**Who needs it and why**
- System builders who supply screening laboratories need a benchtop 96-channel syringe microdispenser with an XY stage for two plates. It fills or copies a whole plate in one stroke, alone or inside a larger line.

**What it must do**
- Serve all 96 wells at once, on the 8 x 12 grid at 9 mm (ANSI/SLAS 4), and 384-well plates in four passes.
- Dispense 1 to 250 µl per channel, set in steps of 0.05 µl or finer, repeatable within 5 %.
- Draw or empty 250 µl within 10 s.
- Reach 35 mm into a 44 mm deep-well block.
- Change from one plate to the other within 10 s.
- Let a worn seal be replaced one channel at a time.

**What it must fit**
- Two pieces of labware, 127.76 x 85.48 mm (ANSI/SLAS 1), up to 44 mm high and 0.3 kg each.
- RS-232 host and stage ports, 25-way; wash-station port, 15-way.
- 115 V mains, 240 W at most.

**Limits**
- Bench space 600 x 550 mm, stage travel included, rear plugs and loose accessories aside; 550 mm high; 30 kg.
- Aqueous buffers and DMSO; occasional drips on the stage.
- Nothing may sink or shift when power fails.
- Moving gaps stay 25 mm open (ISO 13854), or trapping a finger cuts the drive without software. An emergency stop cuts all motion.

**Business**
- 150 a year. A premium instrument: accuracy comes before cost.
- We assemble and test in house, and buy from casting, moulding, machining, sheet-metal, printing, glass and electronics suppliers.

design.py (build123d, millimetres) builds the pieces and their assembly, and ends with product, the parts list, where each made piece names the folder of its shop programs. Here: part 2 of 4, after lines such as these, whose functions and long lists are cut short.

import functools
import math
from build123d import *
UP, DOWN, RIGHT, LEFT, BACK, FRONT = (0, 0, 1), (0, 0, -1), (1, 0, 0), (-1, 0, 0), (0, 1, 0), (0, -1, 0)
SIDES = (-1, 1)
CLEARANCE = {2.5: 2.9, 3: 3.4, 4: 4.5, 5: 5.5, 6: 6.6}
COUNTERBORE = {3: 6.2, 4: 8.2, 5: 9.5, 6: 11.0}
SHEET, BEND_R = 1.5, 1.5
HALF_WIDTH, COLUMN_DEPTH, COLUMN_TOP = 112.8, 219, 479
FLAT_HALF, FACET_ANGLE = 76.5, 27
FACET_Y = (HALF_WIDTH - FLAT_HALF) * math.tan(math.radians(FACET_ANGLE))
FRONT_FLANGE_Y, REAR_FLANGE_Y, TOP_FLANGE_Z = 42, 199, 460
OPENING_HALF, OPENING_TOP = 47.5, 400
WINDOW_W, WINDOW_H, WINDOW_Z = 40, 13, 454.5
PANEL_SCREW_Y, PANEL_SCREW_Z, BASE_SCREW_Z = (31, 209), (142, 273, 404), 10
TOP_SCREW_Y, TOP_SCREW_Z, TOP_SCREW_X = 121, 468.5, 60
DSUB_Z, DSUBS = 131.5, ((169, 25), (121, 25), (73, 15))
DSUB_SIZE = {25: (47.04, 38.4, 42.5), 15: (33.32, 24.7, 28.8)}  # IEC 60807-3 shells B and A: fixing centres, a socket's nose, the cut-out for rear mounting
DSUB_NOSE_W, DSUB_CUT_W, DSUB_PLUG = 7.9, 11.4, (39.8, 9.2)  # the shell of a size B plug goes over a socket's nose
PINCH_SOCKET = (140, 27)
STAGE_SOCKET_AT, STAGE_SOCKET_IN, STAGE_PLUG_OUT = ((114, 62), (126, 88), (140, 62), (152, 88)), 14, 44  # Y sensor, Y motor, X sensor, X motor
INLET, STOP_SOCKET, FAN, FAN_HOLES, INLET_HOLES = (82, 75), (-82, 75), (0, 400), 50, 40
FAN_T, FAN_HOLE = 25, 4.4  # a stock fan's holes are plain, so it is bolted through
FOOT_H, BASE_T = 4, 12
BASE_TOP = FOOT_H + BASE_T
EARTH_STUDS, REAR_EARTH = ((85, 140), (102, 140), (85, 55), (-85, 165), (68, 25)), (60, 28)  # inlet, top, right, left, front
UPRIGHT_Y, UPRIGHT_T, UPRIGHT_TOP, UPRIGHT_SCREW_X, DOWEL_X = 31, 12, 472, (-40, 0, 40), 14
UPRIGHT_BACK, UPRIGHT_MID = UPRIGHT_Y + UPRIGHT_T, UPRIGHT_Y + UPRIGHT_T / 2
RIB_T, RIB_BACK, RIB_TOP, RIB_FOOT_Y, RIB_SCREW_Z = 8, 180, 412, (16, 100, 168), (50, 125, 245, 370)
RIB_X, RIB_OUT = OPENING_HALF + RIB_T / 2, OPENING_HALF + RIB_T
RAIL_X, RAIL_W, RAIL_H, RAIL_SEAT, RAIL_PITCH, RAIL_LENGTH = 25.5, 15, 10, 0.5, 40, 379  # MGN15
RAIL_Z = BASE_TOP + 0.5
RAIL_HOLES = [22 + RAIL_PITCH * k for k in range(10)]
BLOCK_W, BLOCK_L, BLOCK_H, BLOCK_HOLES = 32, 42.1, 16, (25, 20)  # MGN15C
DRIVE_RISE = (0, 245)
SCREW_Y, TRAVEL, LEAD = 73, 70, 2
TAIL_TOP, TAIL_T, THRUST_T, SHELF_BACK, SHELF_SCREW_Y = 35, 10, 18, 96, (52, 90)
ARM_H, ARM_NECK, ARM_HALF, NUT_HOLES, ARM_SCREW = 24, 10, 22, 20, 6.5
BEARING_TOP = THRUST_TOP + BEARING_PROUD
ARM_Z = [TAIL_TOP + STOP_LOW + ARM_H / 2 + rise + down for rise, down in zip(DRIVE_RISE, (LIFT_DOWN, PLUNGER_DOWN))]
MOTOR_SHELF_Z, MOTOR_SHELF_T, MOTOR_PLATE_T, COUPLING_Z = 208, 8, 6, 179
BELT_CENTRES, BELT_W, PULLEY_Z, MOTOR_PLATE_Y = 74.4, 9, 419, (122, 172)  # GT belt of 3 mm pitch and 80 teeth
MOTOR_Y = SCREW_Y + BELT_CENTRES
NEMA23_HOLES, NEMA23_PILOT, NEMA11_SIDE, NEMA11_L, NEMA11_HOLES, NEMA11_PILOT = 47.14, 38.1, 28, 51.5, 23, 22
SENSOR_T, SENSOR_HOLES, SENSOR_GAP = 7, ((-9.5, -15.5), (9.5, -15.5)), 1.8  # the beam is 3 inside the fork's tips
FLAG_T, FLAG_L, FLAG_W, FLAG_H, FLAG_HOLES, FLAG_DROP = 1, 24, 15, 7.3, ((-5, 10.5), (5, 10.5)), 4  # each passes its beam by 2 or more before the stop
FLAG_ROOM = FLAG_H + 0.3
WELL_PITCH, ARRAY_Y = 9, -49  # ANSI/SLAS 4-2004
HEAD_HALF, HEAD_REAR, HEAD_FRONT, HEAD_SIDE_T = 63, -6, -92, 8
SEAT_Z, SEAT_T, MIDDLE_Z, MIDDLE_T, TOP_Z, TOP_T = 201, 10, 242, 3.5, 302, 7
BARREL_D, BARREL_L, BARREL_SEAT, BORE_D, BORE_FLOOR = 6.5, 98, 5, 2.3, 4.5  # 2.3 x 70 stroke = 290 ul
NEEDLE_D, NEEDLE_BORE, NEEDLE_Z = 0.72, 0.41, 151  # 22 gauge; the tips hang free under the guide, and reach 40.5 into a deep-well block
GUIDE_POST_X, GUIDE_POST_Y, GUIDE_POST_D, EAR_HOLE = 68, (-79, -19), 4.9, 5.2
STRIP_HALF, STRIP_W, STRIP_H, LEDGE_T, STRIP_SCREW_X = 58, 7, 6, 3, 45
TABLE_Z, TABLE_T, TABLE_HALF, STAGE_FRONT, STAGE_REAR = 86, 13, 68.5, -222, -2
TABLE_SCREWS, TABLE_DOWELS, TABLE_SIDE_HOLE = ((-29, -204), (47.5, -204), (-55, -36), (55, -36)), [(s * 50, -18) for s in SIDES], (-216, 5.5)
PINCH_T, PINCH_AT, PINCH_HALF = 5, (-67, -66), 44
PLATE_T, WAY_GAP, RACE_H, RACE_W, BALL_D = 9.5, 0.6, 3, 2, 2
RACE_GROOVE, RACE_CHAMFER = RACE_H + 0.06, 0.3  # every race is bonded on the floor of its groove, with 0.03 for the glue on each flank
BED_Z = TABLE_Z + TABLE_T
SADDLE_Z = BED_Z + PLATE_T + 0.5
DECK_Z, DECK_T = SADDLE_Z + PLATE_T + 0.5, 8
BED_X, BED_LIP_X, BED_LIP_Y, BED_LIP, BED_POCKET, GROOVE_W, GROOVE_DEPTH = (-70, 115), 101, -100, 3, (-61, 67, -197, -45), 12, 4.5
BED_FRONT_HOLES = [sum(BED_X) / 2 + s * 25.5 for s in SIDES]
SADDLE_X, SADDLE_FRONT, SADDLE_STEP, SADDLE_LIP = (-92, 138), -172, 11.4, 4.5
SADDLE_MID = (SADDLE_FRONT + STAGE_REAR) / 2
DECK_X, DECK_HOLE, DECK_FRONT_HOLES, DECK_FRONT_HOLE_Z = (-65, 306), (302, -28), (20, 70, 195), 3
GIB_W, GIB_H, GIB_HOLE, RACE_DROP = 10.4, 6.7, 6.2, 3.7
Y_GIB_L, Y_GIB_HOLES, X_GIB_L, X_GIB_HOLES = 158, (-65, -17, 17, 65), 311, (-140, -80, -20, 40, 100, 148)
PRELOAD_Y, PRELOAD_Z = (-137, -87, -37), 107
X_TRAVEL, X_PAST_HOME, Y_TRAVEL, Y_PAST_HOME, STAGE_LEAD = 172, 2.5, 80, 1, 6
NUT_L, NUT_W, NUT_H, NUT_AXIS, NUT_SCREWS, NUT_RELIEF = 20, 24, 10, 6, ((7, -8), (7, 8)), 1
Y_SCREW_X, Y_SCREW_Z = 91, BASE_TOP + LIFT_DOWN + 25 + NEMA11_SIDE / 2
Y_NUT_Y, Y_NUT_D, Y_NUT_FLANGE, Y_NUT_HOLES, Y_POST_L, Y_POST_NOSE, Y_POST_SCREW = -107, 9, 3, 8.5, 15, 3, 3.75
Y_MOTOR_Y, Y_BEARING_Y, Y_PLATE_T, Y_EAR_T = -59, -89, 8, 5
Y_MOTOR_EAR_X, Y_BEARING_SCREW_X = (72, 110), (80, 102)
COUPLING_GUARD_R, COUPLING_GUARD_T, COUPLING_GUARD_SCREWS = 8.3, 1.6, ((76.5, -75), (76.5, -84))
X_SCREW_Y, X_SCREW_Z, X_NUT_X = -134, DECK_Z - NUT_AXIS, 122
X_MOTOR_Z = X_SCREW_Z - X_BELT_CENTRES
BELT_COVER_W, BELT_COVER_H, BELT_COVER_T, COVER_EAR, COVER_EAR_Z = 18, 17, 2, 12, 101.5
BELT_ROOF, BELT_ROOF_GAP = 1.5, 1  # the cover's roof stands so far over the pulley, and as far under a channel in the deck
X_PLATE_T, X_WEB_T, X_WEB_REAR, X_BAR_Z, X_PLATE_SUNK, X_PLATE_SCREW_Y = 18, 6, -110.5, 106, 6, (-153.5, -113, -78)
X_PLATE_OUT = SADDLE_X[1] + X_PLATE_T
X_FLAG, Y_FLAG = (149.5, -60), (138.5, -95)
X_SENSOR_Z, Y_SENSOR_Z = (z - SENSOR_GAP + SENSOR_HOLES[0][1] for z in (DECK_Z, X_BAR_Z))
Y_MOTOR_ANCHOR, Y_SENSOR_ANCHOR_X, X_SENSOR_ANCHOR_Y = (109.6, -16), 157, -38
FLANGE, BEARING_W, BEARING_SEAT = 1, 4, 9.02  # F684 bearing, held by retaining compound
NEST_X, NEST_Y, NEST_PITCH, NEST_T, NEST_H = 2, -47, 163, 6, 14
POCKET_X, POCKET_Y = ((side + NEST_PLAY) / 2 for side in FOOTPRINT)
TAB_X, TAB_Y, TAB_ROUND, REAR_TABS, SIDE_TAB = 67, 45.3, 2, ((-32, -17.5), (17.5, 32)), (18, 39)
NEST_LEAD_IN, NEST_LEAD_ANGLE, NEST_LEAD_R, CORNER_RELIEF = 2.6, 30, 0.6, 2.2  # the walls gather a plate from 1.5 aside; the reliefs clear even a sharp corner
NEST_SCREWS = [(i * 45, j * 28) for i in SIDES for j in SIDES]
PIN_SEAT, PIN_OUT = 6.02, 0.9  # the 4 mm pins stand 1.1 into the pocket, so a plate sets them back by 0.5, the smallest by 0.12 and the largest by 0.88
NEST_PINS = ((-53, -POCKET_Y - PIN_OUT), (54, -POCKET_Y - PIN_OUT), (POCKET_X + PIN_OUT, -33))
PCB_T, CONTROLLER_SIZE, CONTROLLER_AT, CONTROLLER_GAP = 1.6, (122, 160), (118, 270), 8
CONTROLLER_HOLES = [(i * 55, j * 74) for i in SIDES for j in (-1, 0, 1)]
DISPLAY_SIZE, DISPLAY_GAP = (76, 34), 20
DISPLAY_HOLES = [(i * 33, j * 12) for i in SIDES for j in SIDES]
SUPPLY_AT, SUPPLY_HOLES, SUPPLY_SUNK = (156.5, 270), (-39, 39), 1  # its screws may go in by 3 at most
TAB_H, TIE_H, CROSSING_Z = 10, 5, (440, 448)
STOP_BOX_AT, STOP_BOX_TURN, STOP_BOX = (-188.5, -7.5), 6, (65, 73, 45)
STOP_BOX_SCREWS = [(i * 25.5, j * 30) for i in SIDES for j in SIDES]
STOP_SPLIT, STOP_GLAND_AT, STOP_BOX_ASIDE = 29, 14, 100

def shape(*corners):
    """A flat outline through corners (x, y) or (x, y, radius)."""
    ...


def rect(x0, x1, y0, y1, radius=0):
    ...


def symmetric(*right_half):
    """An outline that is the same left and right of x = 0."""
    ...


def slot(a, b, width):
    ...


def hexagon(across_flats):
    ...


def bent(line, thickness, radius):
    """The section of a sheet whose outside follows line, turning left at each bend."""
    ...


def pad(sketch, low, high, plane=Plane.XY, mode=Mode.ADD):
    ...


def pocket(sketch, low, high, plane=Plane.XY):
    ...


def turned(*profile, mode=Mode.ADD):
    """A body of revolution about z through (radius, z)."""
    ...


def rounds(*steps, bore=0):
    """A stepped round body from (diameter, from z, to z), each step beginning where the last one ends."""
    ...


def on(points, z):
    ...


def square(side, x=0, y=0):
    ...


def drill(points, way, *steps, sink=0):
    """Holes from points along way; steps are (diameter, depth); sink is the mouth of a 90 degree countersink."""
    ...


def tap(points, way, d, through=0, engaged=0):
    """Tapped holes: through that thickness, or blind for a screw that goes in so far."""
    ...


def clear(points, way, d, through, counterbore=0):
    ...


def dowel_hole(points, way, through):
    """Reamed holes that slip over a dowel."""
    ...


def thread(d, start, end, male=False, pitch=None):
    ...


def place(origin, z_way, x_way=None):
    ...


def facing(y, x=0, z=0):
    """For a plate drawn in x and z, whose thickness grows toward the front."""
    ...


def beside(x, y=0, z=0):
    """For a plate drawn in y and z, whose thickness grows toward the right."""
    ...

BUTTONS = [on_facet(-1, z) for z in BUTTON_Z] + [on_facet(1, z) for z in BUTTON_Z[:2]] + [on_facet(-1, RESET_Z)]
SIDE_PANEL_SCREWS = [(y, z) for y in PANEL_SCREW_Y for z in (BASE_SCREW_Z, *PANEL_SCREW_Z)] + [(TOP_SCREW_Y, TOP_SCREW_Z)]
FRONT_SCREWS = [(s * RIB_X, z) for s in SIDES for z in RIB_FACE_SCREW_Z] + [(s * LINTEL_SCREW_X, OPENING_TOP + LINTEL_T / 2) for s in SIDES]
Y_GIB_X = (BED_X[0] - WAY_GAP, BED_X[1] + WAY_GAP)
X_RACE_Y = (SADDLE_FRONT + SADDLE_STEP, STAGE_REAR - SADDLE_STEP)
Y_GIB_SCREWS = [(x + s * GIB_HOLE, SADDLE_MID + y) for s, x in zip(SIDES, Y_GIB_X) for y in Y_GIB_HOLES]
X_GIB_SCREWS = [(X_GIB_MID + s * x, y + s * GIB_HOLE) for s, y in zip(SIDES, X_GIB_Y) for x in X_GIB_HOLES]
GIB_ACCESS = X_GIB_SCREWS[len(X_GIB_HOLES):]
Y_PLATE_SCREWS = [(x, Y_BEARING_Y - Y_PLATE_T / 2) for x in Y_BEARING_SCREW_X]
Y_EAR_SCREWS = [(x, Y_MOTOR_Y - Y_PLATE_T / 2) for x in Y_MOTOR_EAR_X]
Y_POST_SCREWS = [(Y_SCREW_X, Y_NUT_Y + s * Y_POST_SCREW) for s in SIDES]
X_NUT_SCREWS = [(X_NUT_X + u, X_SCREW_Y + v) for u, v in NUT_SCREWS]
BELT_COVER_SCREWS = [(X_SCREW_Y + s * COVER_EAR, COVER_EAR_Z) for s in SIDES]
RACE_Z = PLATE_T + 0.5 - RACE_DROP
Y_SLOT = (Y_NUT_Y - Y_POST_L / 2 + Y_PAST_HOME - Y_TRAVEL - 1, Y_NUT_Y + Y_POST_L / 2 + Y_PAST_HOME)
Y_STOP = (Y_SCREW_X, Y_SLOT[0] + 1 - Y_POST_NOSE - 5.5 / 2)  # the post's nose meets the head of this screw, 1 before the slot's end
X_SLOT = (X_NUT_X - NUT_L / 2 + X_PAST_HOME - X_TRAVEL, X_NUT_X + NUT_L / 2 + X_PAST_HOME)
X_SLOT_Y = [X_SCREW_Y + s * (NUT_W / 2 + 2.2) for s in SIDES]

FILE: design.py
def make_stage_bed():
    with BuildPart() as part:
        across = lambda width: (Y_SCREW_X - width / 2, Y_SCREW_X + width / 2)
        pad(rect(*BED_X, STAGE_FRONT, STAGE_REAR), 0, PLATE_T)
        pocket(rect(BED_LIP_X, 2 * BED_X[1], 2 * STAGE_FRONT, BED_LIP_Y, 4.5), 0, BED_LIP)
        pocket(rect(*BED_POCKET, 8), PLATE_T - 6, PLATE_T)
        pocket(rect(*across(GROOVE_W), STAGE_FRONT, Y_NUT_Y), PLATE_T - GROOVE_DEPTH, PLATE_T)
        pocket(rect(*across(GROOVE_W), *Y_SLOT, 2.1), 0, PLATE_T)
        pocket(rect(*across(NEMA11_SIDE + 2.4), Y_MOTOR_Y - Y_PLATE_T - 3.5, Y_MOTOR_Y + NEMA11_L + 1, 2.1), 0, PLATE_T)  # the motor lies in this window
        pocket(rect(*across(2 * COUPLING_GUARD_R), Y_BEARING_Y, Y_MOTOR_Y, 2.1), 0, BED_LIP)  # room for the coupling
        for s, x in zip(SIDES, BED_X):
            pocket(rect(x, x - s * RACE_W, STAGE_FRONT, STAGE_REAR), RACE_Z - RACE_GROOVE / 2, RACE_Z + RACE_GROOVE / 2)
        tap(on(TABLE_SCREWS, 0), UP, 4, through=PLATE_T)
        dowel_hole(on(TABLE_DOWELS, 0), UP, PLATE_T)
        tap(on([*COUPLING_GUARD_SCREWS, *Y_EAR_SCREWS, Y_MOTOR_ANCHOR], 0), UP, 3, engaged=5)
        tap(on([Y_STOP], 0), UP, 3, through=PLATE_T - GROOVE_DEPTH)
        clear(on(Y_PLATE_SCREWS, PLATE_T), DOWN, 3, PLATE_T, GROOVE_DEPTH)
        drill(on([p for p in GIB_ACCESS if p[0] < BED_X[1]], 0), UP, (COUNTERBORE[3], PLATE_T))
        drill([(x, STAGE_FRONT, PLATE_T / 2) for x in BED_FRONT_HOLES], BACK, (2.4, 5))
    return part.part


def make_saddle():
    with BuildPart() as part:
        pad(rect(*SADDLE_X, SADDLE_FRONT, STAGE_REAR), 0, PLATE_T - GIB_H + 0.2)
        pad(rect(*SADDLE_X, *X_RACE_Y), 0, PLATE_T)
        lip = Y_GIB_X[0] - GIB_W - 0.2
        pad(rect(SADDLE_X[0], lip, SADDLE_FRONT, STAGE_REAR), -SADDLE_LIP, 0)
        for s, y in zip(SIDES, X_RACE_Y):
            pocket(rect(*SADDLE_X, *sorted((y, y - s * RACE_W))), RACE_Z - RACE_GROOVE / 2, RACE_Z + RACE_GROOVE / 2)
        pocket(rect(*X_SLOT, *X_SLOT_Y, 2.1), 0, PLATE_T)
        pocket(rect(X_NUT_X, SADDLE_X[1], X_SCREW_Y - 5.8, X_SCREW_Y + 5.8), 0, PLATE_T)
        pocket(rect(X_FLAG[0] - X_TRAVEL - FLAG_L, SADDLE_X[1] + 10, X_FLAG[1] - 3, X_FLAG[1] + FLAG_W + 2, 6.5), PLATE_T - FLAG_ROOM, PLATE_T)
        tap(on(Y_GIB_SCREWS, 0), UP, 3, through=PLATE_T)
        clear(on(Y_POST_SCREWS, PLATE_T), DOWN, 3, PLATE_T, 3.5)
        drill(on([p for p in GIB_ACCESS if p[0] < SADDLE_X[1]], 0), UP, (COUNTERBORE[3], PLATE_T))
        tap([(SADDLE_X[1], y, PLATE_T / 2) for y in X_PLATE_SCREW_Y], LEFT, 3, engaged=8)
        tap([(SADDLE_X[0], y, PRELOAD_Z - SADDLE_Z) for y in PRELOAD_Y], RIGHT, 2.5, through=lip - SADDLE_X[0])
    return part.part


def make_deck():
    with BuildPart() as part:
        pad(rect(*DECK_X, SADDLE_FRONT, STAGE_REAR), 0, DECK_T)
        channel = [X_SCREW_Y + s * (BELT_COVER_W / 2 + BELT_ROOF_GAP) for s in SIDES]
        pocket(rect(X_PLATE_OUT - X_PAST_HOME - 6, 2 * DECK_X[1], *channel, 6.5), 0, BELT_ROOF + BELT_ROOF_GAP)  # the belt cover runs here
        tap([(NEST_X + k * NEST_PITCH + x, NEST_Y + y, 0) for k in (0, 1) for x, y in NEST_SCREWS], UP, 4, through=DECK_T)
        tap(on(X_GIB_SCREWS + X_NUT_SCREWS + [(X_FLAG[0] + u, X_FLAG[1] + v) for u, v in FLAG_HOLES], 0), UP, 3, engaged=4.5)
        drill(on([DECK_HOLE], 0), UP, (2.4, DECK_T))
        drill([(x, SADDLE_FRONT, DECK_FRONT_HOLE_Z) for x in DECK_FRONT_HOLES], BACK, (1.6, 4))
    return part.part


def gib(length, holes):
    """Along x, with the groove for its race in the face y = 0."""
    pad(rect(-length / 2, length / 2, 0, GIB_W), -GIB_H, 0)
    pocket(rect(-length / 2, length / 2, 0, RACE_W), -RACE_DROP - RACE_GROOVE / 2, -RACE_DROP + RACE_GROOVE / 2)
    clear([(x, GIB_HOLE, -GIB_H) for x in holes], UP, 3, GIB_H, 3.2)


def make_x_gib():
    with BuildPart() as part:
        gib(X_GIB_L, X_GIB_HOLES)
    return part.part


def make_y_gib():
    with BuildPart() as part:
        gib(Y_GIB_L, Y_GIB_HOLES)
        pocket(rect(*[SADDLE_MID - y for y in X_SLOT_Y], 0, GIB_W), -NUT_RELIEF, 0)  # the X nut passes over the right gib here
    return part.part


def bearing_seat(x, y, thickness):
    """For an F684 bearing in either face."""
    for z, way in ((0, UP), (thickness, DOWN)):
        drill([(x, y, z)], way, (BEARING_SEAT, thickness), sink=BEARING_SEAT + 0.6)


def make_y_motor_plate():
    with BuildPart() as part:
        half, ear, under = NEMA11_SIDE / 2, Y_MOTOR_EAR_X[1] - Y_SCREW_X + 3.2, BED_Z - Y_EAR_T - Y_SCREW_Z
        pad(symmetric((half + 0.5, -half, 1), (half + 0.5, under, 1.6), (ear, under), (ear, under + Y_EAR_T), (half + 0.5, under + Y_EAR_T), (half + 0.5, half + 0.5, 1)), 0, Y_PLATE_T)
        drill([(0, 0, 0)], UP, (NEMA11_PILOT + 0.1, Y_PLATE_T), sink=NEMA11_PILOT + 1.1)  # NEMA 11
        clear(on(square(NEMA11_HOLES), 0), UP, 2.5, Y_PLATE_T)
        clear([(x - Y_SCREW_X, under, Y_PLATE_T / 2) for x in Y_MOTOR_EAR_X], BACK, 3, Y_EAR_T)
    return part.part


def make_y_bearing_plate():
    with BuildPart() as part:
        left, right, end, low, arm = Y_BEARING_SCREW_X[0] - 4, Y_BEARING_SCREW_X[1] + 4, Y_SENSOR_ANCHOR_X + 6, Y_SENSOR_Z - 6, Y_SENSOR_Z + 5
        pad(shape((left, low, 2), (end, low, 2), (end, arm, 2), (right, arm, 3.5), (right, BED_Z), (left, BED_Z)), 0, Y_PLATE_T)
        bearing_seat(Y_SCREW_X, Y_SCREW_Z, Y_PLATE_T)
        tap([(x, Y_SENSOR_Z, 0) for x in (*[Y_FLAG[0] + u for u, _ in SENSOR_HOLES], Y_SENSOR_ANCHOR_X)], UP, 3, through=Y_PLATE_T)
        tap([(x, BED_Z, Y_PLATE_T / 2) for x in Y_BEARING_SCREW_X], FRONT, 3, engaged=5)
    return part.part


def make_coupling_guard():
    with BuildPart() as part:
        ends, inner, outer = (Y_PLATE_T - Y_MOTOR_Y + 3, -Y_BEARING_Y - 0.4, Plane.XZ), COUPLING_GUARD_R, COUPLING_GUARD_R + COUPLING_GUARD_T
        trough = lambda r: shape((Y_SCREW_X - r, Y_SCREW_Z - r, r - 2), (Y_SCREW_X + r, Y_SCREW_Z - r, r - 2), (Y_SCREW_X + r, BED_Z), (Y_SCREW_X - r, BED_Z))
        pad(trough(outer), *ends)
        pad(rect(COUPLING_GUARD_SCREWS[0][0] - 4.5, Y_SCREW_X, BED_Z - COUPLING_GUARD_T, BED_Z), *ends)
        pocket(trough(inner), *ends)
        clear(on(COUPLING_GUARD_SCREWS, BED_Z), DOWN, 3, COUPLING_GUARD_T)
    return part.part


def make_y_post():
    """Drawn about its lead screw."""
    with BuildPart() as part:
        top, stem, foot = SADDLE_Z - Y_SCREW_Z, 3.5, Y_NUT_HOLES + 3.5
        pad(symmetric((foot, -6.5, 2), (foot, 4.5, 1), (stem, 4.5, 3.1), (stem, top)), 0, Y_POST_L)
        pad(rect(-stem, stem, top - GROOVE_DEPTH, top), Y_POST_L, Y_POST_L + Y_POST_NOSE)
        drill([(0, 0, Y_POST_L)], DOWN, (Y_NUT_D + 0.1, Y_POST_L), sink=Y_NUT_D + 0.9)
        tap([(s * Y_NUT_HOLES, 0, Y_POST_L) for s in SIDES], DOWN, 3, engaged=5)
        tap([(0, top, Y_POST_L / 2 + s * Y_POST_SCREW) for s in SIDES], FRONT, 3, engaged=6)
    return part.part


def make_x_drive_plate():
    """A thick bar for the bearings, and a web under it for the motor and the sensor."""
    with BuildPart() as part:
        front, top, web_front, low, web = X_PLATE_SCREW_Y[0] - 5, SADDLE_Z + PLATE_T, X_SCREW_Y - 15.5, X_MOTOR_Z - 15, X_PLATE_T - X_WEB_T
        lobe, step, rear, sill = X_FLAG[1] - 15, X_FLAG[1] - 5, X_SENSOR_ANCHOR_Y + 8, X_SENSOR_Z - 4.5
        pad(shape((front, top), (front, X_BAR_Z), (web_front, X_BAR_Z, 3.2), (web_front, low, 2), (X_WEB_REAR, low, 2), (X_WEB_REAR, X_BAR_Z, 3.2), (lobe, X_BAR_Z, 3.2), (lobe, sill, 2),
                  (rear, sill, 2), (rear, top - FLAG_ROOM, 2), (step, top - FLAG_ROOM, 3.5), (step, top)), web, X_PLATE_T)
        pad(rect(front, lobe + 2, X_BAR_Z, top), 0, web)
        pocket(rect(X_SCREW_Y - 6.6, X_SCREW_Y + 6.6, low, X_MOTOR_Z), web, X_PLATE_T)  # the motor's shaft passes here
        drill([(X_SCREW_Y, X_MOTOR_Z, web)], UP, (NEMA11_PILOT + 1, X_WEB_T))  # NEMA 11; it shifts in its holes to tension the belt
        drill(on(square(NEMA11_HOLES, X_SCREW_Y, X_MOTOR_Z), web), UP, (3.4, X_WEB_T))
        bearing_seat(X_SCREW_Y, X_SCREW_Z, X_PLATE_T)
        clear([(y, SADDLE_Z + PLATE_T / 2, X_PLATE_T) for y in X_PLATE_SCREW_Y], DOWN, 3, X_PLATE_T, X_PLATE_SUNK)
        tap(on(BELT_COVER_SCREWS + [(y, X_SENSOR_Z) for y in (*[X_FLAG[1] + u for u, _ in SENSOR_HOLES], X_SENSOR_ANCHOR_Y)], web), UP, 3, through=X_WEB_T)
        tap([(Y_FLAG[1] + u, X_BAR_Z, Y_FLAG[0] + v - SADDLE_X[1]) for u, v in FLAG_HOLES], BACK, 3, engaged=4)
        tap([(X_WEB_REAR, X_MOTOR_Z, X_PLATE_T - X_WEB_T / 2)], LEFT, 3, engaged=4)
    return part.part


def make_belt_cover():
    with BuildPart() as part:
        pulleys = (X_SCREW_Y, X_MOTOR_Z), (X_SCREW_Y, X_SCREW_Z)
        pad(slot(*pulleys, BELT_COVER_W), 0, BELT_COVER_H)
        pad(slot(*BELT_COVER_SCREWS, 7), 0, BELT_COVER_T)
        above = lambda z: rect(SADDLE_FRONT, STAGE_REAR, z, DECK_Z + DECK_T)
        pocket(above(DECK_Z + BELT_ROOF), 0, BELT_COVER_H)
        for ceiling, start in ((SADDLE_Z + PLATE_T, 0), (DECK_Z, FLANGE)):  # a lip closes the roof on to the drive plate
            with BuildSketch(mode=Mode.PRIVATE) as room:
                add(slot(*pulleys, BELT_COVER_W - 2 * BELT_COVER_T))
                add(above(ceiling), mode=Mode.SUBTRACT)
            pocket(room.sketch, start, BELT_COVER_H - BELT_COVER_T)
        drill([(X_SCREW_Y, X_MOTOR_Z, BELT_COVER_H / 2)], FRONT, (3, BELT_COVER_W))  # drain
        clear(on(BELT_COVER_SCREWS, 0), UP, 3, BELT_COVER_T)
    return part.part


def nest_pocket():
    return rect(-POCKET_X, POCKET_X, -POCKET_Y, POCKET_Y, NEST_LEAD_R)


def make_nest(eased=True):
    """eased: with the lead-in of its walls and the round ends of its tabs."""
    with BuildPart() as part:
        edge, inset = -36, CORNER_RELIEF / math.sqrt(2)
        tab = lambda a, b: shape((a, NEST_T), (b, NEST_T), (b, NEST_H, eased * TAB_ROUND), (a, NEST_H, eased * TAB_ROUND))
        pad(shape((-62, TAB_Y), (-62, -23, 3.5), (-TAB_X, -23), (-TAB_X, -50.5, 1), (-44, -50.5, 1), (-44, edge, 4), (46, edge, 4), (46, -51, 1), (72, -51, 1), (72, -24), (TAB_X, -24, 3.5), (TAB_X, TAB_Y)), 0, NEST_T)
        pad(shape((-POCKET_X, -23), (-TAB_X, -23), (-TAB_X, -50.5, 1), (-44, -50.5, 1), (-44, -POCKET_Y), (-POCKET_X, -POCKET_Y)), NEST_T, NEST_H)
        pad(shape((46, -POCKET_Y), (46, -51, 1), (72, -51, 1), (72, -24), (POCKET_X, -24), (POCKET_X, -POCKET_Y)), NEST_T, NEST_H)
        for ends in REAR_TABS:
            pad(tab(*ends), -TAB_Y, -POCKET_Y, Plane.XZ)
        pad(tab(*SIDE_TAB), POCKET_X, TAB_X, Plane.YZ)
        drill([(s * (POCKET_X - inset), inset - POCKET_Y, NEST_T) for s in SIDES], UP, (2 * CORNER_RELIEF + 0.2, NEST_H))
        if eased:
            extrude(Plane.XY.offset(NEST_H - NEST_LEAD_IN) * nest_pocket(), amount=NEST_LEAD_IN, taper=-NEST_LEAD_ANGLE, mode=Mode.SUBTRACT)
        drill(on(NEST_PINS, NEST_T), UP, (7, 9))
        drill(on(NEST_PINS, 0), UP, (PIN_SEAT, NEST_T))
        drill(on(NEST_SCREWS, NEST_T), DOWN, (CLEARANCE[4], NEST_T), sink=9.2)
    return part.part


# Panels

CLINCH_HOLE = 4.2  # M3 self-clinching nut

def make_front_cover():
    with BuildPart() as part:
        right = [(FLAT_HALF, 0), (HALF_WIDTH, FACET_Y), (HALF_WIDTH, FRONT_FLANGE_Y)]
        pad(bent([(-x, y) for x, y in reversed(right)] + right, SHEET, BEND_R), BASE_TOP, COLUMN_TOP)
        pocket(rect(-OPENING_HALF, OPENING_HALF, 0, OPENING_TOP, 0.8), -SHEET, 0, Plane.XZ)
        pocket(rect(-WINDOW_W / 2, WINDOW_W / 2, WINDOW_Z - WINDOW_H / 2, WINDOW_Z + WINDOW_H / 2, 1), -SHEET, 0, Plane.XZ)
        clear([(x, 0, z) for x, z in FRONT_SCREWS], BACK, 3, SHEET)
        for button in BUTTONS:
            drill([button.origin], -button.z_dir, (10.2, SHEET))
        for s in SIDES:
            drill([(s * HALF_WIDTH, PANEL_SCREW_Y[0], z) for z in PANEL_SCREW_Z], (-s, 0, 0), (CLINCH_HOLE, SHEET))
    return part.part


def make_rear_panel():
    with BuildPart() as part:
        pad(bent([(HALF_WIDTH, REAR_FLANGE_Y), (HALF_WIDTH, COLUMN_DEPTH), (-HALF_WIDTH, COLUMN_DEPTH), (-HALF_WIDTH, REAR_FLANGE_Y)], SHEET, BEND_R), BASE_TOP, COLUMN_TOP)
        wall = (-COLUMN_DEPTH, SHEET - COLUMN_DEPTH, Plane.XZ)
        pocket(rect(INLET[0] - 14.2, INLET[0] + 14.2, INLET[1] - 24.2, INLET[1] + 24.2, 1), *wall)
        for k in range(-3, 4):
            reach = math.sqrt(26 ** 2 - (7 * k) ** 2)
            pocket(slot((FAN[0] - reach, FAN[1] + 7 * k), (FAN[0] + reach, FAN[1] + 7 * k), 4.5) if abs(k) < 3 else slot((FAN[0] - 12, FAN[1] + 7 * k), (FAN[0] + 12, FAN[1] + 7 * k), 4.5), *wall)
            pocket(slot((-40, INLET[1] + 9 * k), (40, INLET[1] + 9 * k), 4.5), *wall)
        for points, d in ((square(FAN_HOLES, *FAN) + [REAR_EARTH], CLEARANCE[4]), ([STOP_SOCKET], 16.2), ([(s * TOP_SCREW_X, TOP_SCREW_Z) for s in SIDES], CLEARANCE[3]),
                          ([(INLET[0] + s * INLET_HOLES / 2, INLET[1]) for s in SIDES], CLINCH_HOLE)):
            drill([(x, COLUMN_DEPTH, z) for x, z in points], FRONT, (d, SHEET))
        for s in SIDES:
            drill([(s * HALF_WIDTH, PANEL_SCREW_Y[1], z) for z in PANEL_SCREW_Z], (-s, 0, 0), (CLINCH_HOLE, SHEET))
    return part.part


def make_top_panel():
    with BuildPart() as part:
        edge, root, rear = HALF_WIDTH - SHEET - 0.3, SHEET + BEND_R, COLUMN_DEPTH - SHEET
        front, y0, y1, half = SHEET + 0.3, FRONT_FLANGE_Y + 4, REAR_FLANGE_Y - 4, 90
        corner = front + (edge - FLAT_HALF + 0.5) * math.tan(math.radians(FACET_ANGLE))
        pad(symmetric((FLAT_HALF - 0.5, front), (edge, corner, 2), (edge, y0 - 2), (HALF_WIDTH - root - 1, y0 - 2), (HALF_WIDTH - root - 1, y0), (HALF_WIDTH - root, y0),
                      (HALF_WIDTH - root, y1), (HALF_WIDTH - root - 1, y1), (HALF_WIDTH - root - 1, y1 + 2), (edge, y1 + 2), (edge, rear - 0.3, 2),
                      (half + 2, rear - 0.3), (half + 2, rear - root - 1), (half, rear - root - 1), (half, rear - root)), COLUMN_TOP - SHEET, COLUMN_TOP)
        pad(bent([(HALF_WIDTH, TOP_FLANGE_Z), (HALF_WIDTH, COLUMN_TOP), (-HALF_WIDTH, COLUMN_TOP), (-HALF_WIDTH, TOP_FLANGE_Z)], SHEET, BEND_R), -y1, -y0, Plane.XZ)
        pad(bent([(rear, TOP_FLANGE_Z), (rear, COLUMN_TOP), (y1, COLUMN_TOP)], SHEET, BEND_R), -half, half, Plane.YZ)
        for s in SIDES:
            drill([(s * HALF_WIDTH, TOP_SCREW_Y, TOP_SCREW_Z)], (-s, 0, 0), (CLINCH_HOLE, SHEET))
            drill([(s * TOP_SCREW_X, rear, TOP_SCREW_Z)], FRONT, (CLINCH_HOLE, SHEET))
    return part.part


def side_panel():
    pad(rect(FACET_Y + 0.5, COLUMN_DEPTH, FOOT_H, COLUMN_TOP, 1), 0, SHEET)
    clear(on(SIDE_PANEL_SCREWS, 0), UP, 3, SHEET)


def d_shape(length, width, x=0, y=0, radius=2):
    """A D-sub's shell, standing upright, so long over its rounded corners; its ends lean 10 degrees."""
    half, lean = length / 2 + radius * (math.tan(math.radians(50)) - 1), width * math.tan(math.radians(10))
    return shape((x - width / 2, y - half, radius), (x + width / 2, y - half + lean, radius), (x + width / 2, y + half - lean, radius), (x - width / 2, y + half, radius))


def make_left_panel():
    with BuildPart() as part:
        side_panel()
        for y, ways in DSUBS:
            centres, _, length = DSUB_SIZE[ways]
            pocket(d_shape(length, DSUB_CUT_W, y, DSUB_Z), 0, SHEET)
            pocket(slot((y, DSUB_Z - centres / 2), (y, DSUB_Z + centres / 2), 3.2), 0, SHEET)  # the jack screws' holes open into it
        drill(on([PINCH_SOCKET], 0), UP, (16.2, SHEET))
    return part.part


def make_right_panel():
    with BuildPart() as part:
        side_panel()
        drill(on(STAGE_SOCKET_AT, 0), UP, (16.2, SHEET))
    return part.part


def make_board(size, holes):
    with BuildPart() as part:
        pad(rect(-size[0] / 2, size[0] / 2, -size[1] / 2, size[1] / 2), 0, PCB_T)
        drill(on(holes, 0), UP, (3.2, PCB_T))
    return part.part


def make_controller_board():
    return make_board(CONTROLLER_SIZE, CONTROLLER_HOLES)


def make_display_board():
    return make_board(DISPLAY_SIZE, DISPLAY_HOLES)


# Bought parts

@functools.cache
def make_screw(standard, d, length):
    """The origin is the middle of the face that bears on the work; the shank points down."""
    r, point = d / 2, 0.12 * d
    shank = [(0, -length), (r - point, -length), (r, point - length)]
    with BuildPart() as part:
        if standard == "ISO4762":
            head = {2.5: 4.5, 3: 5.5, 4: 7, 5: 8.5, 6: 10}[d] / 2
            turned(*shank, (r, 0), (head, 0), (head, 0.9 * d), (head - 0.1 * d, d), (0, d))
            pocket(hexagon({2.5: 2, 3: 2.5, 4: 3, 5: 4, 6: 5}[d]), 0.45 * d, d)
        elif standard == "ISO7380":
            turned(*shank, (r, 0), (0.95 * d, 0), (0.95 * d, 0.1 * d), (0.7 * d, 0.55 * d, 0.3 * d), (0, 0.55 * d))
            pocket(hexagon(2), 0.2 * d, d)
        elif standard == "ISO7045":
            head, high = {3: (2.8, 2.4), 4: (4, 3.1)}[d]
            turned(*shank, (r, 0), (head, 0), (head, high, 0.6 * high), (0, high))
            for long, wide in ((0.45 * d, 0.1 * d), (0.1 * d, 0.45 * d)):
                pocket(rect(-long, long, -wide, wide), 0.4 * high, high)
        elif standard == "ISO10642":
            turned(*shank, (r, -0.62 * d), (1.12 * d, 0), (0, 0))
            pocket(hexagon({3: 2, 4: 2.5}[d]), -0.44 * d, 0)
        else:
            turned(*shank, (r, 0), (0, 0))
            pocket(hexagon(d / 2), -0.39 * length, 0)
    return part.part


def make_round(*steps, bore=0):
    with BuildPart() as part:
        rounds(*steps, bore=bore)
    return part.part


def make_dowel(d, length):
    with BuildPart() as part:
        turned((0, 0), (0.4 * d, 0), (d / 2, 0.1 * d), (d / 2, length - 0.1 * d), (0.4 * d, length), (0, length))
    return part.part


def make_foot():
    with BuildPart() as part:
        turned((0, -FOOT_H), (6.7, -FOOT_H), (8, 0), (0, 0))
    return part.part


def make_nut(d, across_flats, high):
    with BuildPart() as part:
        pad(hexagon(across_flats), 0, high)
        drill([(0, 0, 0)], UP, (d, high))
    return part.part


def make_lock_nut(d):
    across_flats, body, high = {4: (7, 3.2, 5), 8: (13, 6.8, 9.2)}[d]
    with BuildPart() as part:
        pad(hexagon(across_flats), 0, body)
        turned((0, body), (0.47 * across_flats, body), (0.4 * across_flats, high), (0, high))
        drill([(0, 0, 0)], UP, (d, high))
    return part.part


def make_dome_nut():
    with BuildPart() as part:
        pad(hexagon(10), 0, 4.8)
        turned((0, 4.8), (4.75, 4.8), (4.75, 12, 4.5), (0, 12))
        drill([(0, 0, 0)], UP, (6, 7.2))
    return part.part


def make_standoff(d, across_flats, length, stud):
    with BuildPart() as part:
        pad(hexagon(across_flats), 0, length)
        rounds((d, -stud, 0))
        drill([(0, 0, length)], DOWN, (d, min(6, length - 0.8)))
    return part.part


def standoff_threads(d, length, stud):
    return [thread(d, (0, 0, 0), (0, 0, -stud), male=True), thread(d, (0, 0, length), (0, 0, length - min(6, length - 0.8)))]


def rail_section(play=0):
    half = RAIL_W / 2 + play
    return symmetric((half, 0), (half, 5.6 + play), (half - 1.2, 6.8 + play / 2), (half - 1.2, 7.4 - play / 2), (half, 8.6 - play), (half, RAIL_H + play))


def make_rail():
    """Along y, standing on z = 0."""
    with BuildPart() as part:
        pad(rail_section(), -RAIL_LENGTH, 0, Plane.XZ)
        drill([(0, z - RAIL_Z, RAIL_H) for z in RAIL_HOLES], DOWN, (3.5, RAIL_H), (6, 4.5))
    return part.part


BLOCK_THREADS = [(i * BLOCK_HOLES[0] / 2, j * BLOCK_HOLES[1] / 2) for i in SIDES for j in SIDES]


def make_rail_block():
    with BuildPart() as part:
        pad(rect(-BLOCK_W / 2, BLOCK_W / 2, 4, BLOCK_H, 0.5), -BLOCK_L / 2, BLOCK_L / 2, Plane.XZ)
        pocket(rail_section(0.04), -BLOCK_L / 2, BLOCK_L / 2, Plane.XZ)
        drill(on(BLOCK_THREADS, BLOCK_H), DOWN, (3, 4.5))
    return part.part


def race_section(face, way):
    """Its back lies that way from its face, and is chamfered to lead it into its groove."""
    back, half = face + way * RACE_W, RACE_H / 2
    side = [(face, half), (back - way * RACE_CHAMFER, half), (back, half - RACE_CHAMFER)]
    return shape(*side, *[(y, -z) for y, z in reversed(side)])


def make_race(length):
    """Along x; its groove opens toward +y from the face y = 0."""
    with BuildPart() as part:
        pad(race_section(0, -1), -length / 2, length / 2, Plane.YZ)
        drill([(-length / 2, WAY_GAP / 2, 0)], RIGHT, (BALL_D, length))
    return part.part


def make_ball_race(length):
    # The other race of the way; its row of caged balls is drawn as one bead
    with BuildPart() as part:
        pad(race_section(WAY_GAP, 1), -length / 2, length / 2, Plane.YZ)
        with Locations((0, WAY_GAP / 2, 0)):
            Cylinder(BALL_D / 2 - 0.03, length, rotation=(0, 90, 0))
    return part.part


# side, length, pilot, holes, thread, shaft, its length
NEMA = {23: (56.4, 51, NEMA23_PILOT, NEMA23_HOLES, 4, 6.35, 24), 11: (NEMA11_SIDE, NEMA11_L, NEMA11_PILOT, NEMA11_HOLES, 2.5, 5, 20)}
FLAT = 0.5  # depth of the flats for set screws


def make_stator(size):
    side, length, pilot, holes, d, shaft, _ = NEMA[size]
    with BuildPart() as part:
        a, cut = side / 2, 1.5 * d
        pad(rect(-a, a, -a, a, d), -length, 0)
        for i, j in square(2):  # the lamination stack has cut corners
            pocket(shape((i * a, j * (a - cut)), (i * a, j * a), (i * (a - cut), j * a)), 8 - length, -8)
        rounds((pilot, 0, 1.6))
        drill([(0, 0, -length + 6)], UP, (0.5 * side + 0.4, length - 12), (shaft + 0.06, length))
        drill(on(square(holes), 0), DOWN, (d, 5.5))
    return part.part


def stator_threads(size):
    return [thread(NEMA[size][4], (x, y, 0), (x, y, -5.5)) for x, y in square(NEMA[size][3])]


def shaft_flat(d, low, high):
    pocket(rect(d / 2 - FLAT, d, -d, d), low, high)


def make_rotor(size):
    side, length, _, _, _, shaft, out = NEMA[size]
    with BuildPart() as part:
        rounds((0.5 * side, 6.05 - length, -6.05), (shaft, -6.05, out))
        shaft_flat(shaft, 4, out)
    return part.part


SCREW_SHOULDER = BEARING_TOP - 14 - TAIL_TOP


def make_lead_screw():  # its trapezoidal thread is drawn plain
    with BuildPart() as part:
        rounds((8, -7, 0), (12, 0, SCREW_SHOULDER), (8, SCREW_SHOULDER, SCREW_SHOULDER + 25), (6.35, SCREW_SHOULDER + 25, SCREW_SHOULDER + 43))
        shaft_flat(6.35, SCREW_SHOULDER + 27, SCREW_SHOULDER + 43)
    return part.part


def make_lead_nut():
    with BuildPart() as part:
        rounds((20, -ARM_H, 0), (36, 0, 5), bore=12.1)
        clear(on(square(NUT_HOLES), 0), UP, 4, 5)
    return part.part


def make_stage_screw(length, journal):  # its thread is drawn plain
    """Its origin is the shoulder at the driven end."""
    with BuildPart() as part:
        rounds((6, 1.4 - length, -1.4), (5.4, -1.4, 0), (4, 0, journal))
        shaft_flat(4, journal - 7.5, journal)
    return part.part


def make_x_nut():
    """Along x, hanging from z = 0."""
    with BuildPart() as part:
        pad(rect(-NUT_L / 2, NUT_L / 2, -NUT_W / 2, NUT_W / 2), -NUT_H, 0)
        drill([(-NUT_L / 2, 0, -NUT_AXIS)], RIGHT, (6.1, NUT_L))
        drill(on(NUT_SCREWS, -NUT_H), UP, (3.2, NUT_H), (5.7, 4.5))
    return part.part


def make_y_nut():
    """Its flange stands on z = 0."""
    with BuildPart() as part:
        pad(slot((-Y_NUT_HOLES + 2, 0), (Y_NUT_HOLES - 2, 0), 10.4), 0, Y_NUT_FLANGE)
        rounds((Y_NUT_D, -Y_POST_L, 0))
        drill([(0, 0, Y_NUT_FLANGE)], DOWN, (6.1, Y_NUT_FLANGE + Y_POST_L))
        drill([(s * Y_NUT_HOLES, 0, 0) for s in SIDES], UP, (3.2, Y_NUT_FLANGE))
    return part.part


def pulley_d(teeth, pitch):
    return pitch * (teeth / math.pi - 0.254)  # GT profile


# teeth, pitch, bore, steps (diameter, from, to; None: the toothed part), height of the set screw
PULLEYS = {"Screw pulley": (40, 3, 6.35, ((18, 0, 7), (42, 7, 8), (None, 8, 18.5), (42, 18.5, 19.5)), 3.5),
           "Motor pulley": (20, 3, 6.35, ((22, 0, 8), (None, 8, 18.5), (22, 18.5, 19.5)), 3.5),
           "X screw pulley": (14, 2, 4, ((5.4, 0, 0.5), (None, 0.5, 7.5), (10, 7.5, 13.4)), 10.5),
           "X motor pulley": (14, 2, 5, ((12, 0, 0.5), (None, 0.5, 7.5), (12, 7.5, 13.4)), 10.5)}
# outside, (bore, to), (bore, to), heights of the set screws
COUPLINGS = {"Lift coupling": (19, (6.35, 12.5), (6.35, 25), (5, 20)), "Y coupling": (14, (4, 8.6), (5, 18), (4.2, 14))}


def make_pulley(name):
    teeth, pitch, bore, steps, set_screw = PULLEYS[name]
    with BuildPart() as part:
        rounds(*[(d or pulley_d(teeth, pitch), low, high) for d, low, high in steps], bore=bore)
        low, high = next(s[1:] for s in steps if s[0] is None)
        with Locations((0, 0, (low + high) / 2)), PolarLocations(pulley_d(teeth, pitch) / 2 - 0.1 * pitch, teeth):
            Cylinder(0.275 * pitch, high - low, mode=Mode.SUBTRACT)
        drill([(0, 0, set_screw)], RIGHT, (3, 15))
    return part.part


def make_coupling(name):
    d, (bore_a, middle), (bore_b, length), set_screws = COUPLINGS[name]
    with BuildPart() as part:
        rounds((bore_a + 1.4, 0, 0.5), (d, 0.5, length))
        drill([(0, 0, 0)], UP, (bore_a, middle))
        drill([(0, 0, middle)], UP, (bore_b, length - middle))
        for k in (-1.5, 1.5):  # beam cuts
            pocket(rect(*sorted((-k * d, k)), -d, d), middle + k - 0.3, middle + k + 0.3)
        drill([(0, 0, z) for z in set_screws], RIGHT, (3, d))
    return part.part


def make_belt(pulley_a, pulley_b, centres, width):  # drawn without its teeth
    """Round a pulley at the origin and one on the y axis."""
    with BuildPart() as part:
        for grow, mode in ((0.4 * PULLEYS[pulley_a][1], Mode.ADD), (0, Mode.SUBTRACT)):
            a, b = (pulley_d(*PULLEYS[name][:2]) / 2 + grow for name in (pulley_a, pulley_b))
            s = (a - b) / centres
            c = math.sqrt(1 - s * s)
            with BuildSketch():
                with BuildLine():
                    ThreePointArc((-a * c, a * s), (0, -a), (a * c, a * s))
                    Line((a * c, a * s), (b * c, centres + b * s))
                    ThreePointArc((b * c, centres + b * s), (0, centres + b), (-b * c, centres + b * s))
                    Line((-b * c, centres + b * s), (-a * c, a * s))
                make_face()
            extrude(amount=width, mode=mode)
    return part.part


def make_sensor():
    """The fork's tips are at y = 0."""
    with BuildPart() as part:
        pad(symmetric((12.5, -19), (12.5, -12), (6.7, -12), (6.7, 0), (2.5, 0), (2.5, -9)), 0, SENSOR_T)
        drill(on(SENSOR_HOLES, 0), UP, (3.2, SENSOR_T))
    return part.part


def make_barrel():
    with BuildPart() as part:
        turned((NEEDLE_D / 2 + 0.02, 0), (BARREL_D / 2, 0), (BARREL_D / 2, BARREL_L), (BORE_D / 2 + 0.5, BARREL_L), (BORE_D / 2, BARREL_L - 1.5), (BORE_D / 2, BORE_FLOOR), (NEEDLE_D / 2 + 0.02, BORE_FLOOR))
    return part.part


def make_thrust_pin():
    with BuildPart() as part:
        turned((0, 0), (2.8, 0), (3, 0.8), (3, NEST_T), (2, NEST_T), (2, NEST_T + 3), (0.4, NEST_H - NEST_LEAD_IN / 2), (0, NEST_H - NEST_LEAD_IN / 2))
    return part.part


def make_pinch_strip():
    """Along y, hanging from z = 0; its lead leaves to the left."""
    with BuildPart() as part:
        pad(shape((-7, -PINCH_HALF, 2), (7, -PINCH_HALF, 2), (7, PINCH_HALF, 2), (-18, PINCH_HALF, 3), (-18, PINCH_HALF - 10, 3), (-7, PINCH_HALF - 10, 2)), -PINCH_T, 0)
    return part.part


def make_knee_strip():  # knee and carriage come within a finger of the base, so this strip meets the finger first
    """Along x, hanging from z = 0."""
    with BuildPart() as part:
        pad(rect(-PINCH_HALF, PINCH_HALF, -9.5, 9.5, 2), -PINCH_T, 0)
    return part.part


def make_button():
    with BuildPart() as part:
        turned((0, -SHEET - 16), (6.5, -SHEET - 16), (6.5, -SHEET), (5, -SHEET), (5, 5), (4.5, 5), (4.5, 12, 1), (0, 12))
    return part.part


def make_dress_nut():
    with BuildPart() as part:
        turned((5, 0), (7.2, 0), (5.8, 8), (4.7, 8), (4.7, 6), (5, 6))
    return part.part


DIGIT_X = [4.9 * (k - 3.5) for k in range(8)]


def make_display():
    with BuildPart() as part:
        pad(rect(-21.5, 21.5, -7.5, 7.5), 0, 7.4)
        for x in DIGIT_X:
            pocket(rect(x - 1.7, x + 1.7, -3.25, 3.25), 6.4, 7.4)
    return part.part


def make_display_digit():
    with BuildPart() as part:
        pad(rect(-1.7, 1.7, -3.25, 3.25), 6.4, 7.4)
    return part.part


def dsub_nose(ways, plug, wall=0):
    length, width = DSUB_PLUG if plug else (DSUB_SIZE[ways][1], DSUB_NOSE_W)
    return d_shape(length - 2 * wall, width - 2 * wall, radius=2.5 - wall)


def make_dsub_shell(ways, plug=False):
    """z = 0 is the panel's inner face; the shell points down, through the panel."""
    centres = DSUB_SIZE[ways][0]
    with BuildPart() as part:
        pad(rect(-6.25, 6.25, -centres / 2 - 3, centres / 2 + 3, 1), 0, 4.5)
        pad(dsub_nose(ways, plug), -6, 0)
        pocket(dsub_nose(ways, plug, 0.42), -6, 4.5)
        drill([(0, s * centres / 2, 0) for s in SIDES], UP, (3, 4.5))
    return part.part


def make_dsub_insert(ways, plug=False):
    contacts = [(1.42 * (1 if k % 2 else -1), 1.385 * (k - ways // 2)) for k in range(ways)]
    with BuildPart() as part:
        pad(dsub_nose(ways, plug, 0.42), 0 if plug else -6, 8)
        if plug:
            with Locations(*on(contacts, -2.7)):
                Cylinder(0.5, 5.4)
        else:
            drill(on(contacts, -6), UP, (1.1, 4))
    return part.part


def make_round_socket():
    """z = 0 is the panel's outer face."""
    with BuildPart() as part:
        rounds((16, -13, 0), (19, 0, 1.5))
        drill([(0, 0, 1.5)], DOWN, (12, 10))
    return part.part


def make_stop_socket():
    """z = 0 is the panel's outer face; the plug's coupling ring goes over the collar."""
    with BuildPart() as part:
        rounds((16, -13, 0), (22, 0, 1.5), (18, 1.5, 11))
        drill([(0, 0, 11)], DOWN, (12.2, 11))
    return part.part


def make_stage_socket():
    """z = 0 is the panel's outer face; it goes in from behind, with its lead and board plug on it."""
    with BuildPart() as part:
        rounds((13, -SHEET - STAGE_SOCKET_IN, -SHEET - 3), (19, -SHEET - 3, -SHEET), (16, -SHEET, 9))
        drill([(0, 0, 9)], DOWN, (12, 8))  # IEC 61076-2-101
    return part.part


def make_stage_plug():
    with BuildPart() as part:
        rounds((12, 2.5, 9), (15, 9, 20), (13.5, 20, STAGE_PLUG_OUT - 7), (8, STAGE_PLUG_OUT - 7, STAGE_PLUG_OUT))
    return part.part


def make_gland(d, across_flats, high, cable):
    with BuildPart() as part:
        turned((0, -8), (d / 2, -8), (d / 2, 0.3 * high), (0.48 * across_flats, 0.3 * high), (0.48 * across_flats, high, 0.2 * high), (0, high))
        pad(hexagon(across_flats), 0, 0.16 * high)
        pad(hexagon(across_flats), 0.28 * high, 0.7 * high)
        drill([(0, 0, -8)], UP, (cable + 0.2, high + 8))
    return part.part


def make_supply():
    with BuildPart() as part:
        pad(rect(-48.5, 48.5, -79.5, 79.5), 0, 30)
        pocket(rect(-47, 47, -79.5, -64), 14, 30)  # terminal strip
        with Locations((0, 8, 30)), GridLocations(11, 32, 8, 4):
            Box(4, 24, 2, mode=Mode.SUBTRACT)
        drill([(0, y, 0) for y in SUPPLY_HOLES], UP, (3, 5))
    return part.part


def make_inlet():
    """z = 0 is the panel's outer face."""
    with BuildPart() as part:
        pad(rect(-14, 14, -24, 24, 1), -45, 0)
        pad(rect(-24, 24, -27, 27, 4), 0, 2.5)
        pocket(shape((-12, -21), (12, -21), (12, -9), (7, -4), (-7, -4), (-12, -9)), -14, 2.5)  # IEC 60320 C14
        pad(rect(-9, 9, 10, 21, 1), 2.5, 6)
        clear([(s * INLET_HOLES / 2, 0, 0) for s in SIDES], UP, 3, 2.5)
    return part.part


def make_fan():  # frame and rotor are drawn as one
    with BuildPart() as part:
        pad(rect(-30, 30, -30, 30, 4), 0, FAN_T)
        drill([(0, 0, 0)], UP, (57, FAN_T))
        rounds((26, 0, 23))
        with Locations((0, 0, 1.5)), PolarLocations(20.5, 4):
            Box(18, 3, 3)
        with Locations((0, 0, 13)), PolarLocations(19, 7):
            Box(15, 1.2, 16, rotation=(40, 0, 0))
        drill(on(square(FAN_HOLES), 0), UP, (FAN_HOLE, FAN_T))
    return part.part


def make_earth_lug():
    with BuildPart() as part:
        pad(slot((0, 0), (0, 10), 8), 0, 0.8)
        pad(rect(-2.5, 2.5, 8, 16), 0, 4.5)
        drill([(0, 0, 0)], UP, (4.3, 0.8))
    return part.part


def make_earth_tab():
    """DIN 46244 blade, 6.3 x 0.8, on a foot that is spot welded to a panel."""
    with BuildPart() as part:
        pad(bent([(-0.4, TAB_H), (-0.4, 0), (10, 0)], 0.8, 0.8), -3.15, 3.15, Plane.YZ)
    return part.part


def tie_loop(at):
    pad(shape((-3.6, 2), (3.6, 2), (3.6, TIE_H + 3.6, 3.4), (-3.6, TIE_H + 3.6, 3.4)), at - 1.2, at + 1.2, Plane.YZ)
    drill([(at - 1.2, 0, TIE_H)], RIGHT, (5.2, 2.4))


def make_tie_mount():
    """The cable runs along x."""
    with BuildPart() as part:
        pad(rect(-6, 6, -5, 5, 1), 0, 2)
        tie_loop(0)
    return part.part


def make_cable_anchor():
    """The cable runs along x, over the head of its screw."""
    with BuildPart() as part:
        pad(rect(-3.8, 6, -4, 4, 1), 0, 2)
        tie_loop(4.8)
        drill([(0, 0, 2)], DOWN, (CLEARANCE[3], 2), sink=6.72)
    return part.part


def stop_box(low, high):
    w, h, _ = STOP_BOX
    pad(rect(-w / 2, w / 2, -h / 2, h / 2, 5), low, high)


def stop_box_tongue():
    return symmetric((17, STOP_SPLIT), (8.5, 9, 2))


def stop_box_room():
    return symmetric((20, -33.5), (20, -24, 3), (29.5, -24), (29.5, 24), (20, 24, 3), (20, 33.5))


def make_stop_box():
    with BuildPart() as part:
        stop_box(0, STOP_SPLIT)
        pocket(stop_box_room(), 3, STOP_SPLIT)
        pocket(stop_box_tongue(), -STOP_BOX[0], STOP_BOX[0], Plane.YZ)
        drill(on(STOP_BOX_SCREWS, STOP_SPLIT), DOWN, (4, 10))
        drill([(0, STOP_BOX[1] / 2, STOP_GLAND_AT)], FRONT, (20, 4))
    return part.part


def make_stop_lid():
    with BuildPart() as part:
        stop_box(STOP_SPLIT, STOP_BOX[2])
        fillet(part.edges().group_by(Axis.Z)[-1], 1.5)
        pad(stop_box_tongue(), -STOP_BOX[0] / 2, STOP_BOX[0] / 2, Plane.YZ)
        pocket(stop_box_room(), 3, STOP_BOX[2] - 3)
        drill(on(STOP_BOX_SCREWS, STOP_BOX[2]), DOWN, (CLEARANCE[4], STOP_BOX[2] - STOP_SPLIT), (8.6, 4))
        for s in SIDES:  # seats for a legend plate
            pocket(rect(s * 15.5, s * 27, -16, 16), STOP_BOX[2] - 0.4, STOP_BOX[2])
        drill([(0, 0, STOP_BOX[2])], DOWN, (22.3, 3))  # IEC 60947-5-1
    return part.part


def make_mushroom():
    with BuildPart() as part:
        turned((0, -36), (14, -36), (14, -3), (11, -3), (11, 0), (14.5, 0), (14.5, 5), (20, 6), (20, 13, 3), (11, 14), (11, 13.6), (0, 13.6))
    return part.part


def make_stop_plug():
    with BuildPart() as part:
        turned((0, 0), (11.5, 0), (11.5, 15), (9.5, 16), (9.5, 30), (7.5, 32), (7.5, 48), (0, 48))
        with Locations((0, 0, 7.5)), PolarLocations(11.5, 8):
            Box(3, 3, 13)
        turned((6, 0), (9.1, 0), (9.1, 9.5), (6, 9.5), mode=Mode.SUBTRACT)
        drill([(0, 0, 48)], DOWN, (6.2, 15))
    return part.part


def make_cable_tie():
    with BuildPart() as part:
        rounds((22, -1.8, 1.8), bore=20)
        pad(rect(10.5, 15, -2.5, 2.5), -2.5, 2.5)
    return part.part


# Where the pieces stand

def at_screw(z, y=SCREW_Y):
    """On the axis of each vertical drive, flats to the rear."""
    return [Pos(0, y, z + rise) * Rot(0, 0, 90) for rise in DRIVE_RISE]


def lying(z):
    return [Pos(0, SCREW_Y, z + rise) for rise in DRIVE_RISE]


def turned_round(z):
    """For an ear or runner: the right one, and the left one turned about the array's centre."""
    return [Pos(0, 2 * ARRAY_Y, z) * Rot(0, 0, 180), Pos(0, 0, z)]


def heads(points, out):
    return [place(p, out) for p in points]


def carried(frame, points, out=UP):
    return [frame * place(p, out) for p in points]


def set_screw(frame, z, bore, length=4):
    return frame * place((bore / 2 - FLAT + length, 0, z), RIGHT)


LIFT_MOTOR = place((0, SCREW_Y, MOTOR_SHELF_Z + MOTOR_SHELF_T), DOWN, BACK)
PLUNGER_MOTOR = place((0, MOTOR_Y, RIB_TOP), UP, BACK)
Y_MOTOR = place((Y_SCREW_X, Y_MOTOR_Y, Y_SCREW_Z), FRONT, RIGHT)
X_MOTOR = place((X_PLATE_OUT - X_WEB_T, X_SCREW_Y, X_MOTOR_Z), RIGHT, FRONT)
Y_SHOULDER = Y_BEARING_Y - Y_PLATE_T - FLANGE
LIFT_COUPLING = at_screw(COUPLING_Z)[0]
Y_COUPLING = place((Y_SCREW_X, Y_BEARING_Y + FLANGE, Y_SCREW_Z), BACK, RIGHT)
X_SCREW_FLAT = (0, -1, -1)  # turned so that a key reaches its set screw under the front gib
PULLEY_AT = {"Screw pulley": at_screw(PULLEY_Z)[0], "Motor pulley": at_screw(PULLEY_Z, MOTOR_Y)[0],
             "X screw pulley": place((X_PLATE_OUT + FLANGE, X_SCREW_Y, X_SCREW_Z), RIGHT, X_SCREW_FLAT), "X motor pulley": place((X_PLATE_OUT + FLANGE, X_SCREW_Y, X_MOTOR_Z), RIGHT, FRONT)}
MINI_BEARINGS = [place((Y_SCREW_X, Y_BEARING_Y - Y_PLATE_T, Y_SCREW_Z), FRONT), place((Y_SCREW_X, Y_BEARING_Y, Y_SCREW_Z), BACK),
                 place((SADDLE_X[1], X_SCREW_Y, X_SCREW_Z), LEFT), place((X_PLATE_OUT, X_SCREW_Y, X_SCREW_Z), RIGHT)]
THRUST_BEARINGS = [Pos(0, SCREW_Y, BEARING_TOP - drop + rise) for rise in DRIVE_RISE for drop in (14, 7)]
Y_NUT, X_NUT = facing(Y_NUT_Y - Y_POST_L / 2, Y_SCREW_X, Y_SCREW_Z), Pos(X_NUT_X, X_SCREW_Y, DECK_Z)
# lift, plungers, Y, X
SENSORS = [*[place((ARM_HALF + SENSOR_GAP, SCREW_Y, TAIL_TOP + rise), UP, BACK) for rise in DRIVE_RISE],
           place((Y_FLAG[0], Y_BEARING_Y, X_BAR_Z - SENSOR_GAP), BACK, LEFT), beside(X_PLATE_OUT, X_FLAG[1], DECK_Z - SENSOR_GAP)]
FLAGS = [*[place((ARM_HALF, SCREW_Y, z - FLAG_DROP), RIGHT, DOWN) for z in ARM_Z], place((*Y_FLAG, X_BAR_Z), DOWN, BACK), place((*X_FLAG, DECK_Z), DOWN, LEFT)]
NESTS = [Pos(NEST_X + k * NEST_PITCH, NEST_Y, DECK_Z + DECK_T) for k in (0, 1)]
GUIDE_POSTS = [(s * GUIDE_POST_X, y) for s in SIDES for y in GUIDE_POST_Y]
STRIP_Y, STRIP_Z = HEAD_FRONT - STRIP_W / 2, SEAT_Z + LEDGE_T
OUTSIDE = HALF_WIDTH + SHEET
CONTROLLER = place((-RIB_OUT - CONTROLLER_GAP, *CONTROLLER_AT), LEFT, FRONT)
DISPLAY_BOARD = facing(UPRIGHT_Y - DISPLAY_GAP, z=WINDOW_Z)
DSUB_AT = [beside(-HALF_WIDTH, y, DSUB_Z) for y, _ in DSUBS]
SOCKETS = [place((-OUTSIDE, *PINCH_SOCKET), LEFT), place((STOP_SOCKET[0], COLUMN_DEPTH, STOP_SOCKET[1]), BACK)]
STAGE_SOCKETS = [beside(OUTSIDE, *at) for at in STAGE_SOCKET_AT]
STOP_STATION = Pos(*STOP_BOX_AT, STOP_BOX[1] / 2) * Rot(0, 0, STOP_BOX_TURN) * facing(0)
STOP_PLUG, COIL_AT, COIL_R, COIL_LEAN = (-187, 112), (-190.5, 41, 98), (41, 49), 0.27
# top, right, left, front
EARTH_TABS = [place((EARTH_STUDS[1][0], 170, COLUMN_TOP - SHEET), DOWN, RIGHT), place((HALF_WIDTH, 85, 42), LEFT, BACK), place((-HALF_WIDTH, 195, 42), RIGHT, BACK),
              place((HALF_WIDTH - SHEET, 31, 60), LEFT, FRONT)]

TIE_MOUNTS = [*[(place((x, UPRIGHT_BACK, z), BACK, RIGHT), "Upright-1") for z, xs in zip(CROSSING_Z, ((-28, 40), (-41, 27))) for x in xs],
              *[(place((OPENING_HALF, 168, TAIL_TOP + SENSOR_T / 2 + rise), LEFT, BACK), "Rib-2") for rise in DRIVE_RISE]]
